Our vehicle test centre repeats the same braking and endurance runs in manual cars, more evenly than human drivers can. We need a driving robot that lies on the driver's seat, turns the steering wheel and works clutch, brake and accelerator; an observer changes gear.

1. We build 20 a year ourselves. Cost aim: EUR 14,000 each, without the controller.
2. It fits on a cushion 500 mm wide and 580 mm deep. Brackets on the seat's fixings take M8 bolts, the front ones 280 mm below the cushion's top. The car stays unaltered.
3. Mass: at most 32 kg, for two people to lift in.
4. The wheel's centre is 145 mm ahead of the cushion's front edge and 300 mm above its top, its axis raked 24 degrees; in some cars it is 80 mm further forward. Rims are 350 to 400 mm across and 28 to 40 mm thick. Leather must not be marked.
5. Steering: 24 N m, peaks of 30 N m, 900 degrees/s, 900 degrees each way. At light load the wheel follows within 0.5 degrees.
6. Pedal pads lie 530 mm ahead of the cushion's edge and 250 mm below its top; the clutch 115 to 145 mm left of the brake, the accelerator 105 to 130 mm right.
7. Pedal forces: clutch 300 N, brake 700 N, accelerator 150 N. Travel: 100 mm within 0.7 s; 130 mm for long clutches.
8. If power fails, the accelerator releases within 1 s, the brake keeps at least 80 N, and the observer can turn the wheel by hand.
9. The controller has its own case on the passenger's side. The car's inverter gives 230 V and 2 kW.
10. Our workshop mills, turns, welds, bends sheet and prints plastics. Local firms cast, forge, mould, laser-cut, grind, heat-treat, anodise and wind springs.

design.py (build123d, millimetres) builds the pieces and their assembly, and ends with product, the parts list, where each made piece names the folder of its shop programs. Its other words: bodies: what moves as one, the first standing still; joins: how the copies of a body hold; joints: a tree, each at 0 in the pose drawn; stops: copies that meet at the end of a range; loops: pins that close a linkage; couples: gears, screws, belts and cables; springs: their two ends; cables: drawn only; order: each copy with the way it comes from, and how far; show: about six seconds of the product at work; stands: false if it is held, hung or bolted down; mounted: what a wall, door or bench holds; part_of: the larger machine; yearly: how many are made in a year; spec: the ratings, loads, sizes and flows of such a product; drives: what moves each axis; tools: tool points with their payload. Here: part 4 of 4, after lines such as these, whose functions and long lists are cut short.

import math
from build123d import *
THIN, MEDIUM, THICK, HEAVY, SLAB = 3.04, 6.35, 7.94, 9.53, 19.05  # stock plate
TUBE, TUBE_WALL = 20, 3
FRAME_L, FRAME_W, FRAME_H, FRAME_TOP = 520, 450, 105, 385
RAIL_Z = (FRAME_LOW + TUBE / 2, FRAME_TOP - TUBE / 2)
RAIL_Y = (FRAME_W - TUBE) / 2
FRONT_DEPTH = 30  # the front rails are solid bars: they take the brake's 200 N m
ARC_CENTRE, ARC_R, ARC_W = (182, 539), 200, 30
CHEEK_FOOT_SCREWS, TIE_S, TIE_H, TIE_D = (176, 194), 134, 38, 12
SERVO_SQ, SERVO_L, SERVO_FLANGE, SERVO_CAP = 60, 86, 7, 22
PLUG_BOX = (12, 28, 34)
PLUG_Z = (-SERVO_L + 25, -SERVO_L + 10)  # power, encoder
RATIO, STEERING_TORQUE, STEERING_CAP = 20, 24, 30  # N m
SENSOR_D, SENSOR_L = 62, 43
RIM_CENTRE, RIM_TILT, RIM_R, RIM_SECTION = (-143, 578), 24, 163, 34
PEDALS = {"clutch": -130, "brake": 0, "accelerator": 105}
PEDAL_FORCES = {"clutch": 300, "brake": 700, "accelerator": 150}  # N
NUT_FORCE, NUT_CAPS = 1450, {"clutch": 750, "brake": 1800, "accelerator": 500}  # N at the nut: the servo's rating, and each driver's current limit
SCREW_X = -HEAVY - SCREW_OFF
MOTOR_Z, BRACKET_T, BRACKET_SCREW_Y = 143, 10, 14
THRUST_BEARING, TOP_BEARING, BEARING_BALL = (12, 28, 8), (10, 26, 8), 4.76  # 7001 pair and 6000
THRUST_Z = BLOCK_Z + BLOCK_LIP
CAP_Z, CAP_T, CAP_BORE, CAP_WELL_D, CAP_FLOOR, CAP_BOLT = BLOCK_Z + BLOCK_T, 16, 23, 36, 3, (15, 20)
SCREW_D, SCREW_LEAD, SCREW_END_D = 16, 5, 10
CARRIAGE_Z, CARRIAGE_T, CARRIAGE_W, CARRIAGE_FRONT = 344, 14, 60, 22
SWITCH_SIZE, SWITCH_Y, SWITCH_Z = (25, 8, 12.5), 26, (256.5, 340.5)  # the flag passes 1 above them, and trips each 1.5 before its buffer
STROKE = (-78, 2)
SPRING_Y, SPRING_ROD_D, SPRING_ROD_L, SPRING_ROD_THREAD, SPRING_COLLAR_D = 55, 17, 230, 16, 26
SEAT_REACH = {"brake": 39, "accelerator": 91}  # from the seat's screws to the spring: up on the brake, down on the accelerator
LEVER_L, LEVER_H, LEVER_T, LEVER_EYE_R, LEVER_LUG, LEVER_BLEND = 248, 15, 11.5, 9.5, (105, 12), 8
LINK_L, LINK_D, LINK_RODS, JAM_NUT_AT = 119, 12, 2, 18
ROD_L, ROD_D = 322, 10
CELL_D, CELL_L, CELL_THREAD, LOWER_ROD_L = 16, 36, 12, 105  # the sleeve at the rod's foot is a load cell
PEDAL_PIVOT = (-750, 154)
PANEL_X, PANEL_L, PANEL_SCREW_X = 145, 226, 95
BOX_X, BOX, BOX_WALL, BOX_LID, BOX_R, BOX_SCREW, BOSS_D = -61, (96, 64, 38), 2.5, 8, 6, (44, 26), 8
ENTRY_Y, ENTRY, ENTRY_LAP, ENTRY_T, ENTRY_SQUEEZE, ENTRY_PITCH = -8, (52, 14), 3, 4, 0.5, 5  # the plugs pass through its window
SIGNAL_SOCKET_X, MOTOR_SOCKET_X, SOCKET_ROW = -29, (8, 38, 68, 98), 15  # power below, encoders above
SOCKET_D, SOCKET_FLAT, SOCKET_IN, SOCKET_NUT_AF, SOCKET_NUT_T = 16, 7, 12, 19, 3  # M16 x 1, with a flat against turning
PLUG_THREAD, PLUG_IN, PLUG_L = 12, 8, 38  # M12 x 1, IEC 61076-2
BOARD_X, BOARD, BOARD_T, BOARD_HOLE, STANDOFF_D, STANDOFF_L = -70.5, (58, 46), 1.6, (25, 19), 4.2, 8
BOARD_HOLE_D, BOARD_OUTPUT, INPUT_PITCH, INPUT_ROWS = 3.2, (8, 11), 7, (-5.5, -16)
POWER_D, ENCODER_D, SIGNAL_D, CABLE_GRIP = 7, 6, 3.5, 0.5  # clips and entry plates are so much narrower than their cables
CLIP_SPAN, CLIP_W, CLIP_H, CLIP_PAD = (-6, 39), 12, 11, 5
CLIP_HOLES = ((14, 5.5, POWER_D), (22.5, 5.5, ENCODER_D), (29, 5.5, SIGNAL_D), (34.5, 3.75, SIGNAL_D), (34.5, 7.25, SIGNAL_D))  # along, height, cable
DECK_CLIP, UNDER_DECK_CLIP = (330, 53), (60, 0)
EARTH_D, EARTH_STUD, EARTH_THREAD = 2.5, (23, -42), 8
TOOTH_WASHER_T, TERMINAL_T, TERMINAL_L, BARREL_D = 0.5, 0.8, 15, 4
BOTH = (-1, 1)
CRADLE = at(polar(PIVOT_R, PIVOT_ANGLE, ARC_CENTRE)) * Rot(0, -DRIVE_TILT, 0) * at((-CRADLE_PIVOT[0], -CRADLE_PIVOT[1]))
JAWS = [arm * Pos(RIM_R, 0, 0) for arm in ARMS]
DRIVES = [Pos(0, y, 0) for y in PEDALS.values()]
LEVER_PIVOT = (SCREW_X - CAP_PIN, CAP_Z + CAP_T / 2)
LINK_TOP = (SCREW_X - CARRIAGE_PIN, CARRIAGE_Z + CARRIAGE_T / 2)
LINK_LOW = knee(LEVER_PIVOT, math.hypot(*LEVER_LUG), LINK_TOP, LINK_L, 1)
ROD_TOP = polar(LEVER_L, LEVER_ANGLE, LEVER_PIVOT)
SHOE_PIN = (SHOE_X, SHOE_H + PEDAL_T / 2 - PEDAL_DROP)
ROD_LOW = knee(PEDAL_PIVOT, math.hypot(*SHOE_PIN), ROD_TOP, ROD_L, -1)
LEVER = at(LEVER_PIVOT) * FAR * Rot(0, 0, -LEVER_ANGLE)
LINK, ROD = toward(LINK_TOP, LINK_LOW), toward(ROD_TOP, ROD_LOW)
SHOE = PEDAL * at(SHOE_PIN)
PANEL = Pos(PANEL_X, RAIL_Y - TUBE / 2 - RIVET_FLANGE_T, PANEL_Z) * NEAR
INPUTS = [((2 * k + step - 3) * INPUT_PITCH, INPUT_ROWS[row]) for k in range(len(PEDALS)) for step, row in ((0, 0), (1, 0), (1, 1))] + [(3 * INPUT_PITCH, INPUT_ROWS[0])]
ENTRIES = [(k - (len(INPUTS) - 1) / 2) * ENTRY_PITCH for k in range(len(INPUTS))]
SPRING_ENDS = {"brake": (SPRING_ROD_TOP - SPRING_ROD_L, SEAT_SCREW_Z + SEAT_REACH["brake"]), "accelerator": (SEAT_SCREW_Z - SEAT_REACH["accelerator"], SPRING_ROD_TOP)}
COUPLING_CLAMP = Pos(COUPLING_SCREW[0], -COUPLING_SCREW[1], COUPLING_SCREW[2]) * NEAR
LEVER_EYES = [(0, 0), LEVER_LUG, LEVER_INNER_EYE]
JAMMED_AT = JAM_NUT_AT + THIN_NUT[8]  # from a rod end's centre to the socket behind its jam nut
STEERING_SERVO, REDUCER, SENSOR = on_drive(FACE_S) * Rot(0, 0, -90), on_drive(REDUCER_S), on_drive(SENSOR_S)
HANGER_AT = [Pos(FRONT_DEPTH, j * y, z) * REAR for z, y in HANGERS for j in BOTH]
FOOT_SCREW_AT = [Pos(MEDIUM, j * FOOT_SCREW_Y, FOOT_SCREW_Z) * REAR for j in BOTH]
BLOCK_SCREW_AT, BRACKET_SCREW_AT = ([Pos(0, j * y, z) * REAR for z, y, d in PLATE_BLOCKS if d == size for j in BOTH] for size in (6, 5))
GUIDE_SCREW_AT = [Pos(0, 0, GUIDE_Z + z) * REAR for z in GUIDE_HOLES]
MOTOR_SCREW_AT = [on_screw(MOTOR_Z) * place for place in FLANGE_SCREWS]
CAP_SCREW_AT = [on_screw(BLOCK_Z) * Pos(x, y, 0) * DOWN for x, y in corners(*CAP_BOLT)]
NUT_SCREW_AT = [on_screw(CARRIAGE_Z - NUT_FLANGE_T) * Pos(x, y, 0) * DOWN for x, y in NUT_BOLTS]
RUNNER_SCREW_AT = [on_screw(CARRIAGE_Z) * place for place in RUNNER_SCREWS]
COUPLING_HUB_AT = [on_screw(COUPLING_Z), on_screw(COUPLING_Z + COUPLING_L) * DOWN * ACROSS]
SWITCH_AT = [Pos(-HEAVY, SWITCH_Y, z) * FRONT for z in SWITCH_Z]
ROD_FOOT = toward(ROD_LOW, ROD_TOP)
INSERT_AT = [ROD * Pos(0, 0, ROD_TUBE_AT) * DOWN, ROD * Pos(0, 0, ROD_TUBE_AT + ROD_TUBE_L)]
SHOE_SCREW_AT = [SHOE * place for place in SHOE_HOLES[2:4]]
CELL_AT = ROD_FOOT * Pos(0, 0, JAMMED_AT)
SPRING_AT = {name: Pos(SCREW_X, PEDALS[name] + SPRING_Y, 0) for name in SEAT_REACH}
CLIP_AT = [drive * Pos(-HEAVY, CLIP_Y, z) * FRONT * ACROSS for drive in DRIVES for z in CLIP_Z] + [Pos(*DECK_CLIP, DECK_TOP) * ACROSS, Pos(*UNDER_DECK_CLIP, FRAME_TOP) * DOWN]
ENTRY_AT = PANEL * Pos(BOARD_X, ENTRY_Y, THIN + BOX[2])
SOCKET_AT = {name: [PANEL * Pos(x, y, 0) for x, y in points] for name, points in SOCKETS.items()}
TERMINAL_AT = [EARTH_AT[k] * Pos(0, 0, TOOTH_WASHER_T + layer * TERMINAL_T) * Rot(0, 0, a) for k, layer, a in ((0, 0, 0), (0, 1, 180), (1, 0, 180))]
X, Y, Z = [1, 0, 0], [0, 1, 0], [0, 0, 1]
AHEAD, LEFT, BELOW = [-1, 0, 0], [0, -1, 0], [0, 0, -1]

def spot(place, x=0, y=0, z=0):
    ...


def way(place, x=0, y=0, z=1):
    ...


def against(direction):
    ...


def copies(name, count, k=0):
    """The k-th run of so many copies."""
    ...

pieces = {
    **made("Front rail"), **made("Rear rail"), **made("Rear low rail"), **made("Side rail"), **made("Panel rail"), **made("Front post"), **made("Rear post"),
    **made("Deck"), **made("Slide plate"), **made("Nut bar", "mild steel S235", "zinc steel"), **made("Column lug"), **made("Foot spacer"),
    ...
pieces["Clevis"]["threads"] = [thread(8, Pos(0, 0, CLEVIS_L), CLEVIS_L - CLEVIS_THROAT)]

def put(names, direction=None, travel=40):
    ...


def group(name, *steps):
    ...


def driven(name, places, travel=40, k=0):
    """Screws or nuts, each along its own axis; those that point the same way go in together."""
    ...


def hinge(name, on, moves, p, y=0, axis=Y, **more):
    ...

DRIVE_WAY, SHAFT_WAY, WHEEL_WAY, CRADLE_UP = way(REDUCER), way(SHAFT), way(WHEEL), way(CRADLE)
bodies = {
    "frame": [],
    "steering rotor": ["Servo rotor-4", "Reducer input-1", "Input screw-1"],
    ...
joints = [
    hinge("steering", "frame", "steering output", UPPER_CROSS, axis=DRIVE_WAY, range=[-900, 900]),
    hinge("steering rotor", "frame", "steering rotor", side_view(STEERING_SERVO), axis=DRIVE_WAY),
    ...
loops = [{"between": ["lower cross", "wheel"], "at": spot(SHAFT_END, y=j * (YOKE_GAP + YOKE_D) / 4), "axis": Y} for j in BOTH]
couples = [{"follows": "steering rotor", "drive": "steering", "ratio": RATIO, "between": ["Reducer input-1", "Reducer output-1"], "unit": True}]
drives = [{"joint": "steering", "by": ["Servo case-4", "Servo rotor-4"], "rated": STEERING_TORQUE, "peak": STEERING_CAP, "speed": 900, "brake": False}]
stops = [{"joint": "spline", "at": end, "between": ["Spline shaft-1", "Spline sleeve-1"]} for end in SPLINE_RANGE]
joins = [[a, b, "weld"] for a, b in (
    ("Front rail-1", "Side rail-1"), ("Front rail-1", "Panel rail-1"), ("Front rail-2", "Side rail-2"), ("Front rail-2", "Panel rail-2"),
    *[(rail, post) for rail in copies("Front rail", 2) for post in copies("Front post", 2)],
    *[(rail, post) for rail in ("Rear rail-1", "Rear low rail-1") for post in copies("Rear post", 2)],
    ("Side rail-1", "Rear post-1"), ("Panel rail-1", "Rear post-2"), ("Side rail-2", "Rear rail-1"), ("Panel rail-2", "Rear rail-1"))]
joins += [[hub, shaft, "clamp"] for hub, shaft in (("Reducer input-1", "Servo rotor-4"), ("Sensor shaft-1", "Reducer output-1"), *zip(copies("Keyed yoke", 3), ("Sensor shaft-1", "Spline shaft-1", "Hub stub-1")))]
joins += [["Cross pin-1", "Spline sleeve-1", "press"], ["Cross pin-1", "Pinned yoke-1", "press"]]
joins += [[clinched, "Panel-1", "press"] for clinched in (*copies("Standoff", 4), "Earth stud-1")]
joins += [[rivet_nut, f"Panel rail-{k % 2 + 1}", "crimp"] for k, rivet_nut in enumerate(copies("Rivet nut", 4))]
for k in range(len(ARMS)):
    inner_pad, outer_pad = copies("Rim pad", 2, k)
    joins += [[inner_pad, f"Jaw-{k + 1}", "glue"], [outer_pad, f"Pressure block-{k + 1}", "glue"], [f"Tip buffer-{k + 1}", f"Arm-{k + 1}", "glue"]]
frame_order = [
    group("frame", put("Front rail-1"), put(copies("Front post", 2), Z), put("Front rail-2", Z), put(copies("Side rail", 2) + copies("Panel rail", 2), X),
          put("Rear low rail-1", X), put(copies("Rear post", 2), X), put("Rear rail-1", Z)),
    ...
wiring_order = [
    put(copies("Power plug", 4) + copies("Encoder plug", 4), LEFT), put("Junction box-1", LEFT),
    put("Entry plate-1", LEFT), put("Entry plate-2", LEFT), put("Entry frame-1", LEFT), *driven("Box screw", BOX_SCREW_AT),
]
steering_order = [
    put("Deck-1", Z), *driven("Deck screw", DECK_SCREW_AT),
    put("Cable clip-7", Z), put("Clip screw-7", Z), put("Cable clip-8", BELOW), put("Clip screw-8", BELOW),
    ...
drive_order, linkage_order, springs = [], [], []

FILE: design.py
for k, (name, y) in enumerate(PEDALS.items()):
    def one(*kinds):
        return [f"{kind}-{k + 1}" for kind in kinds]

    pins, clips, eyes, balls = copies("Pin", 5, k), copies("Pin clip", 5, k), copies("Rod eye", 3, k), copies("Rod ball", 3, k)
    inner, outer, spacers = copies("Thrust inner ring", 2, k), copies("Thrust outer ring", 2, k), copies("Bearing spacer", 2, k)
    buffers, bushes, dowels, hub_screws = copies("Buffer", 2, k), copies("Bush", len(LEVER_EYES), k), copies("Dowel", 4, k), copies("Coupling screw", 2, k)
    inserts, rod_nuts, link_rods = copies("Tube insert", 2, k), copies("Rod jam nut", 3, k), copies("Link rod", LINK_RODS, k)
    runners, lock_blocks, lock_screws = copies("Guide runner", 2, k), copies("Lock block", 2, k), copies("Lock screw", 2, k)
    carriage, screw, link, lever, rod, pedal = (f"{name} {part}" for part in ("carriage", "screw", "link", "lever", "rod", "pedal"))
    bodies |= {
        carriage: [*one("Carriage", "Ball nut"), *runners, *copies("Nut screw", 4, k), *copies("Runner screw", 8, k), buffers[1], pins[1], clips[1], balls[0]],
        screw: [*one("Ball screw", "Servo rotor", "Motor hub", "Spider", "Screw hub", "Lock nut", "Top inner ring", "Screw clip"), *hub_screws, *inner, *spacers],
        link: [*link_rods, *one("Clevis"), eyes[0], lock_blocks[0], lock_screws[0], pins[2], clips[2]],
        lever: [*one("Lever"), *bushes, pins[3], clips[3], balls[1]],
        rod: [*one("Upper rod", "Rod tube", "Lower rod", "Load cell", "Eye jam nut"), *eyes[1:], lock_blocks[1], lock_screws[1], *inserts, *rod_nuts],
        pedal: [*one("Car pedal", "Shoe", "Shoe strap"), *copies("Shoe screw", 2, k), pins[4], clips[4], balls[2]],
    }
    joints += [
        {"name": name, "type": "slide", "on": "frame", "moves": carriage, "at": [SCREW_X, y, CARRIAGE_Z], "axis": Z, "range": list(STROKE)},
        hinge(screw, "frame", screw, (SCREW_X, THRUST_Z + THRUST_BEARING[2]), y, Z),
        hinge(link, carriage, link, LINK_TOP, y), hinge(lever, "frame", lever, LEVER_PIVOT, y),
        hinge(rod, lever, rod, ROD_TOP, y), hinge(pedal, "frame", pedal, PEDAL_PIVOT, y, hosted=True),
    ]
    loops += [{"between": pair, "at": [p[0], y, p[1]], "axis": Y} for pair, p in (([link, lever], LINK_LOW), ([rod, pedal], ROD_LOW))]
    couples.append({"follows": screw, "drive": name, "ratio": -360 / SCREW_LEAD, "between": one("Ball screw", "Ball nut"), "unit": True})
    drives.append({"joint": name, "by": one("Servo case", "Servo rotor"), "rated": min(NUT_FORCE, NUT_CAPS[name]), "peak": NUT_CAPS[name], "speed": 250, "brake": False})
    stops += [{"joint": name, "at": STROKE[0], "between": [*one("Ball nut"), buffers[0]]}, {"joint": name, "at": STROKE[1], "between": [buffers[1], *one("Top block")]}]
    joins += [[*one("Motor hub", "Servo rotor"), "clamp"], [*one("Screw hub", "Ball screw"), "clamp"], [buffers[0], *one("Pivot cap"), "glue"], [buffers[1], *one("Carriage"), "glue"]]
    joins += [[a, b, "press"] for a, b in (*zip(dowels, one("Bearing block", "Bearing block", "Top block", "Motor bracket")), *[(bush, *one("Lever")) for bush in bushes])]
    joins += [[insert, *one("Rod tube"), "weld"] for insert in inserts]

    spring_steps = []
    if name in SEAT_REACH:
        n = list(SEAT_REACH).index(name)
        lug, seat, guide, guide_screw = (f"Spring {kind}-{n + 1}" for kind in ("lug", "seat", "rod", "rod screw"))
        spring, shelf_fixers, on_collar = f"{name.title()} spring-1", copies("Shelf screw", 4, n), name == "brake"
        bodies[carriage] += [lug, *shelf_fixers[:2], guide, guide_screw, *["Spring collar-1", "Collar screw-1"] * on_collar]
        fixed, moving = (spot(SPRING_AT[name], z=z) for z in SPRING_ENDS[name][::-1 if on_collar else 1])
        springs.append({"copy": spring, "from": ["frame", fixed], "to": [carriage, moving]})
        rod_steps = [put(guide, BELOW, SPRING_ROD_L + 20), put(guide_screw, Z)]
        spring_steps = [put([lug, seat], Y), put(shelf_fixers, Y)]
        spring_steps += [*rod_steps, put(spring, BELOW, 150), put("Spring collar-1", BELOW), put("Collar screw-1", BELOW)] if on_collar else [put(spring, Y), *rod_steps]

    drive_order += [
        group(f"{name} cap", put(one("Pivot cap")), put(buffers[0], Z)),
        group(f"{name} bracket", put(one("Motor bracket")), put(dowels[3], X)),
        group(f"{name} plate", put(one("Pedal plate")), put(copies("Limit switch", 2, k) + copies("Cable clip", 2, k), AHEAD), *driven("Switch screw", SWITCH_AT, k=k), *driven("Clip screw", CLIP_AT[:2], k=k)),
        group(f"{name} drive", put([*one("Guide rail"), *runners]), put(one("Carriage"), AHEAD), *driven("Runner screw", RUNNER_SCREW_AT, 90, k), put(buffers[1], Z),
              put(one("Ball screw", "Ball nut"), BELOW, 170), *driven("Nut screw", NUT_SCREW_AT, k=k), put(f"@{name} cap", BELOW, 70),
              put(spacers[0], BELOW, 50), put(one("Shim"), BELOW, 50), put([inner[0], outer[0]], BELOW, 50), put([inner[1], outer[1]], BELOW), put(spacers[1], BELOW), put(one("Lock nut"), BELOW),
              put(one("Bearing block"), BELOW, 50), *driven("Cap screw", CAP_SCREW_AT, 60, k),
              put(one("Top inner ring", "Top outer ring"), Z), put(one("Screw clip"), AHEAD), put(one("Top block"), Z), put(dowels[:3], X),
              put(f"@{name} plate", X), *driven("Block screw", BLOCK_SCREW_AT, k=k), put(copies("Bracket screw", 2, 2 * k), X), *driven("Guide screw", GUIDE_SCREW_AT, k=k),
              put(one("Motor hub", "Spider", "Screw hub"), BELOW), put(f"@{name} bracket", AHEAD, 90), put(copies("Bracket screw", 2, 2 * k + 1), X),
              put(one("Servo case", "Servo rotor"), BELOW), *driven("Motor screw", MOTOR_SCREW_AT, 110, k), *driven("Coupling screw", [place * COUPLING_CLAMP for place in COUPLING_HUB_AT], 16, k),
              put(one("Foot"), BELOW, 120), *driven("Foot washer", FOOT_SCREW_AT, k=k), *driven("Foot screw", FOOT_SCREW_AT, k=k), *spring_steps),
        put(f"@{name} drive", AHEAD), *driven("Hanger washer", HANGER_AT, k=k), *driven("Hanger screw", HANGER_AT, 50, k),
    ]

    def pinned(*numbers):
        return [put([pins[i] for i in numbers], LEFT, 35), put([clips[i] for i in numbers], AHEAD, 12)]

    linkage_order += [
        group(f"{name} lever", put(one("Lever")), put(bushes, LEFT)), put(f"@{name} lever", AHEAD), *pinned(0),
        group(f"{name} link", put([eyes[0], balls[0]]), *[put(copy, way(LINK)) for copy in (lock_blocks[0], *link_rods, *one("Clevis"))], put(lock_screws[0], LEFT)),
        put(f"@{name} link", way(LINK, 1, 0, 0), 50), *pinned(1, 2),
        group(f"{name} rod head", put([eyes[1], balls[1]]), put(lock_blocks[1], way(ROD)), put(one("Upper rod"), way(ROD)), put(lock_screws[1], LEFT), put(rod_nuts[0], way(ROD), 70)),
        group(f"{name} rod foot", put([eyes[2], balls[2]]), *[put(copy, way(ROD_FOOT)) for copy in one("Eye jam nut", "Load cell", "Lower rod")],
              put(rod_nuts[2], way(ROD_FOOT), LOWER_ROD_L), put(rod_nuts[1], way(ROD_FOOT), 70)),
        group(f"{name} rod", put(one("Rod tube")), *driven("Tube insert", INSERT_AT, k=k), put(f"@{name} rod head", way(ROD_FOOT), 60), put(f"@{name} rod foot", way(ROD), 60)),
        put(f"@{name} rod", way(ROD)), *pinned(3), put(one("Shoe"), way(ROD)), *pinned(4),
        put(one("Car pedal"), against(way(SHOE)), 20), put(one("Shoe strap"), against(way(SHOE)), 15), *driven("Shoe screw", SHOE_SCREW_AT, k=k),
    ]


# ---------------------------------------------------------------- cables
# The controller stands in a case of its own and plugs into the sockets on the panel's outer face.
#   Motor rail: four servo drivers on a 2 kW inverter, 230 V three-phase, 2.8 A rated and 8.4 A peak each. One 4 x 0.75 shielded cable, plug and power socket a motor; no core lies open.
#   Encoder rail: 5 V, 0.2 A from each driver. One shielded cable of three pairs, plug and encoder socket a motor, to that driver's feedback input.
#   Sensor rail: 24 V, 0.2 A. Signal socket, a lead to the sensor board, and from its keyed plugs one cable to each of six limit switches (driver limit inputs),
#     three load cells and the torque sensor (analogue inputs). The load cells' cables are tied along rod and lever.
#   Each driver trips on overload, and on its motor's thermal protector through the encoder cable's third pair; a 10 A breaker guards the inverter's output.
#   Earth: each power socket's earth pin to its motor through the cable's fourth core, and by 1.5 mm2 wires to the panel's stud and on to the frame, both on bare metal. The screens bond to the panel through the sockets.
#   The controller holds each pedal's force to its rating by the load cell, and slows the nut to 25 mm/s over the last 5 mm before the pedal's taught end.
#   The encoders keep their turns with the power off, so straight ahead and the car's lock are taught once; the steering is held 20 degrees short of the lock.
#   No motor has a brake or fan. The two-channel stop button on the controller's case, the radio stop and the watchdog lift the accelerator and press brake and clutch, and then take the torque off all four drivers.
#   Without torque, also after a trip or a loss of supply, the accelerator's spring lifts it to idle in half a second, and the brake's spring keeps about 100 N on the brake pedal.
#   A relay in each pedal's driver then shorts its motor through resistors, which holds the nut under 250 mm/s.
def cable(d, finish, *points):
    """Each point is a place and a direction, on the frame unless a body is named after them."""
    return {"d": d, "finish": finish, "through": [[body[0] if body else "frame", list(p), list(direction)] for p, direction, *body in points]}


def in_clip(clip, hole, direction):
    """Straight through one hole of a clip."""
    along, height, _ = CLIP_HOLES[hole]
    middle = spot(CLIP_AT[clip], along, 0, height)
    return [([p + i * CLIP_W / 2 * v for p, v in zip(middle, direction)], direction) for i in BOTH]


def into_box(n):
    """Between the entry plates to a plug on the board."""
    x, y = INPUTS[n]
    return (spot(ENTRY_AT, ENTRIES[n], 0, THIN + 2), Y), (spot(ENTRY_AT, ENTRIES[n], 0, -ENTRY_T), Y), (spot(PANEL, BOARD_X + x, y, BOARD_PLUGS), Y)


def into_plug(kind, n):
    return [(spot(SOCKET_AT[kind][n], z=SOCKET_IN + PLUG_L), Y)]


def across_frame(k, hole, level, end):
    """From a pedal plate's edge in between the front rails, and over to the panel; the clutch's cables are clipped under the deck on their way, after a bow of slack for the drive's shift."""
    (x, y, z), lane = end[0][0], spot(CLIP_AT[2 * k + 1], CLIP_HOLES[hole][0])[1]
    under_deck = in_clip(-1, hole, Y) if lane < 0 else []
    bow = [((p[0] + TURN, lane + TURN, p[2]), Y) for p, _ in under_deck[:1]]
    turn = [((x - TURN, y - TURN, z), X)] if hole < 2 or lane > y - TURN else []
    return ((TUBE, lane, level), X), *bow, *under_deck, *turn, *end


PLUG_X = -SERVO_SQ / 2 - PLUG_BOX[0] / 2
BOARD_PLUGS = STANDOFF_L + BOARD_T + 6
TURN = 28  # a cable's usual bend
KNEE_LOOP, PIVOT_LOOP = 42, 28  # between its ties, a load cell's cable bows so far out beside the lever's two ends: slack for the stroke
COLUMN_LOOP = (35, 65)  # the steering cables bow so far behind the column and beyond their clip: slack for its settings
MOTOR_CABLES = (("power", POWER_D, "#202020 rubber"), ("encoder", ENCODER_D, "#303034 rubber"))
cables = []
for k, (name, y) in enumerate(PEDALS.items()):
    for hole, ((kind, d, finish), plug) in enumerate(zip(MOTOR_CABLES, PLUG_Z)):
        z = MOTOR_Z + plug
        beside_motor = [((SCREW_X + dx, y + SERVO_SQ / 2 + 5.5, z), X) for dx in (-12, 12)]
        cables.append(cable(d, finish, ((SCREW_X + PLUG_X, y + PLUG_BOX[1] / 2, z), Y), *beside_motor, *in_clip(2 * k, hole, Z), *in_clip(2 * k + 1, hole, Z),
                            *across_frame(k, hole, 334 + 8 * hole, into_plug(kind, len(PEDALS) - 1 - k))))
    lower, upper = (((-HEAVY - 4, y + SWITCH_Y + SWITCH_SIZE[1] / 2, z + dz), Y) for z, dz in zip(SWITCH_Z, (5, 12)))
    cables.append(cable(SIGNAL_D, "grey rubber", lower, *in_clip(2 * k + 1, 2, Z), *across_frame(k, 2, 326, into_box(3 * k))))
    cables.append(cable(SIGNAL_D, "grey rubber", upper, *across_frame(k, 3, 353, into_box(3 * k + 1))))
    foot, arm, rod, lever = DRIVES[k] * ROD_FOOT, DRIVES[k] * LEVER, f"{name} rod", f"{name} lever"
    along_rod = [(spot(foot, 0, off, z), way(foot), rod) for off, z in ((21, JAMMED_AT + CELL_L), (10, 125), (10, 230), (KNEE_LOOP, ROD_L - 30))]
    along_lever = [(spot(arm, x, h, off), way(arm, -1, 0, 0), lever) for x, h, off in ((LEVER_L - 30, 0, KNEE_LOOP), (140, -9, 8), (70, -11, 8), (30, 0, PIVOT_LOOP))]
    over_cap = [((SCREW_X + dx, y + 27, CAP_Z + CAP_T + 4), X) for dx in (-10, 18)]
    cables.append(cable(SIGNAL_D, "grey rubber", (spot(DRIVES[k] * CELL_AT, 0, CELL_D / 2 + 2, CELL_L / 2), Y, rod), *along_rod, *along_lever, *over_cap,
                        *in_clip(2 * k + 1, 4, Z), *across_frame(k, 4, 320, into_box(3 * k + 2))))
STEERING_LEADS = [(spot(STEERING_SERVO, PLUG_X, -PLUG_BOX[1] / 2, z), against(CRADLE_UP)) for z in PLUG_Z] + [(spot(SENSOR, 0, SENSOR_D / 2, SENSOR_L / 2), Y)]
for hole, ((kind, d, finish), start, rear) in enumerate(zip((*MOTOR_CABLES, ("signal", SIGNAL_D, "grey rubber")), STEERING_LEADS, (0, 8, 4))):
    lane, end = DECK_CLIP[1] + CLIP_HOLES[hole][0], into_box(len(INPUTS) - 1) if kind == "signal" else into_plug(kind, len(PEDALS))
    along_cradle = [(spot(CRADLE, TIE_S, 56, -10), against(DRIVE_WAY))] * (kind == "signal")
    beside_column = [((ARC_CENTRE[0] + ARC_R + dx + rear, lane + dy, ARC_CENTRE[1] + dz), BELOW) for dx, dy, dz in ((-2, -14, 100), (*COLUMN_LOOP, -20))]
    along_deck = [((PANEL_X, lane + 15, FRAME_TOP - TUBE), AHEAD)] * (kind == "signal")
    cables.append(cable(d, finish, start, *along_cradle, *beside_column, *in_clip(-2, hole, AHEAD), *along_deck, *end))
OUTPUT_X = BOARD_X + BOARD_OUTPUT[0]
cables.append(cable(SIGNAL_D, "grey rubber", (spot(PANEL, OUTPUT_X, BOARD_OUTPUT[1], BOARD_PLUGS), LEFT), (spot(PANEL, (OUTPUT_X + SIGNAL_SOCKET_X) / 2, 6, 29), X), (spot(SOCKET_AT["signal"][0], z=SOCKET_IN), Y)))
BARRELS = [(spot(place, TERMINAL_L, 0, BARREL_D / 2), way(place, 1, 0, 0)) for place in TERMINAL_AT]
cables += [
    cable(EARTH_D, "green rubber", BARRELS[0], (spot(SOCKET_AT["power"][2], 0, -SOCKET_D / 2, SOCKET_IN - 3), Z)),
    cable(EARTH_D, "green rubber", BARRELS[2], ((2 * FRONT_DEPTH, RAIL_Y / 2, RAIL_Z[0]), Y), (spot(PANEL, BOX_X + BOX[0] / 4, EARTH_STUD[1], 8), X), (BARRELS[1][0], against(BARRELS[1][1]))),
]

# Set by hand to suit the car, and then bolted fast. The bodies are listed as set, so these are no joints
#   The column slides 115 forward and 35 back in the deck's slots, and goes 8 degrees up and down its arc in steps of 4.
#   The struts tilt the cradle 8 degrees each way: an eye is unbolted, and screwed in or out by half turns. Column and struts are set so that both crosses bend alike, within 3 degrees.
#   The jaws slide in the arms' slots, and their screws are tightened to 0.5 N m. The clamp clears the frame by 25 on the 360 rim, 16 on a 380 and 6 on a 400; for a 420 rim the seat goes back 60, and the column forward, which leaves 14.
#   The pedal drives shift along the front rails, and their feet go down to the seat's front fixings; the footwell lies deeper.
#   Unpinned at its shoe, a push rod screws 50 longer or shorter between its jam nuts. The shoes' screws are tightened to 1.5 N m.
#   For a pad 140 to 200 above the soles, or a long clutch, one link rod comes out and the clevis is pinned to the lever's inner eye; for the high pad the lower switch goes to its second hole.
# Every screw that has no lock nut or jam nut is set with medium thread locker.
product = {
    "name": "Steering and pedal driving robot",
    "yearly": 20,
    "part_of": "test car, whose seat carries the frame and whose steering column and pedal box bear the wheel and the pedals",
    "stands": False,
    # The low rails lie on the cushion. M8 bolts hold the rear one, and lower down the three feet, to the car's brackets on the seat rails' fixings, so no pedal force can lift or shift the frame
    "mounted": ["Side rail-1", "Panel rail-1", "Rear low rail-1"],
    "pieces": pieces,
    "bodies": bodies,
    "joins": joins,
    "joints": joints,
    "loops": loops,
    "couples": couples,
    "stops": stops,
    "springs": springs,
    "drives": drives,
    "tools": [{"on": "Jaw-2", "at": spot(JAWS[1]), "payload_kg": round(STEERING_TORQUE * 1000 / RIM_R / 9.81)}]
    + [{"on": f"Shoe-{k + 1}", "at": spot(drive * SHOE), "payload_kg": round(force / 9.81)} for k, (drive, force) in enumerate(zip(DRIVES, PEDAL_FORCES.values()))],
    "cables": cables,
    "order": frame_order + drive_order + linkage_order + steering_order + wiring_order,
    "show": [
        {"move": {"clutch": -76, "brake": -40}, "seconds": 0.8},
        {"move": {"brake": 0}, "seconds": 0.4},
        {"move": {"clutch": 0, "accelerator": -45, "steering": 450}, "seconds": 1.5},
        {"move": {"accelerator": -20, "steering": -450}, "seconds": 1.8},
        {"move": {"accelerator": 0, "brake": -70, "clutch": -76, "steering": 0}, "seconds": 1.1},
        {"move": {"brake": 0, "clutch": 0}, "seconds": 0.6},
    ],
    "spec": {
        "grams": 27000,
        "volts": 230, "watts": 1600,
        # Full torque at the wheel is a short-time duty: the driver caps the reducer's output at 30 N m.
        "work": [{"drive": "steering", "by": "motor", "out": "wheel", "travel": 1800, "newtons": 1000 * STEERING_TORQUE, "rated": 1000 * STEERING_CAP}]
        + [{"drive": name, "by": "motor", "out": f"{name} pedal", "travel": 27, "newtons": round(force * math.hypot(*SHOE_PIN), -3), "rated": min(NUT_FORCE, NUT_CAPS[name])} for name, force in PEDAL_FORCES.items()],
        "loads": [{"joint": "steering", "newton_metres": STEERING_CAP}]
        + [{"on": f"Shoe-{k + 1}", "newtons": force, "way": against(way(ROD)), "at": spot(drive * SHOE)} for k, (drive, force) in enumerate(zip(DRIVES, PEDAL_FORCES.values()))],
    },
}
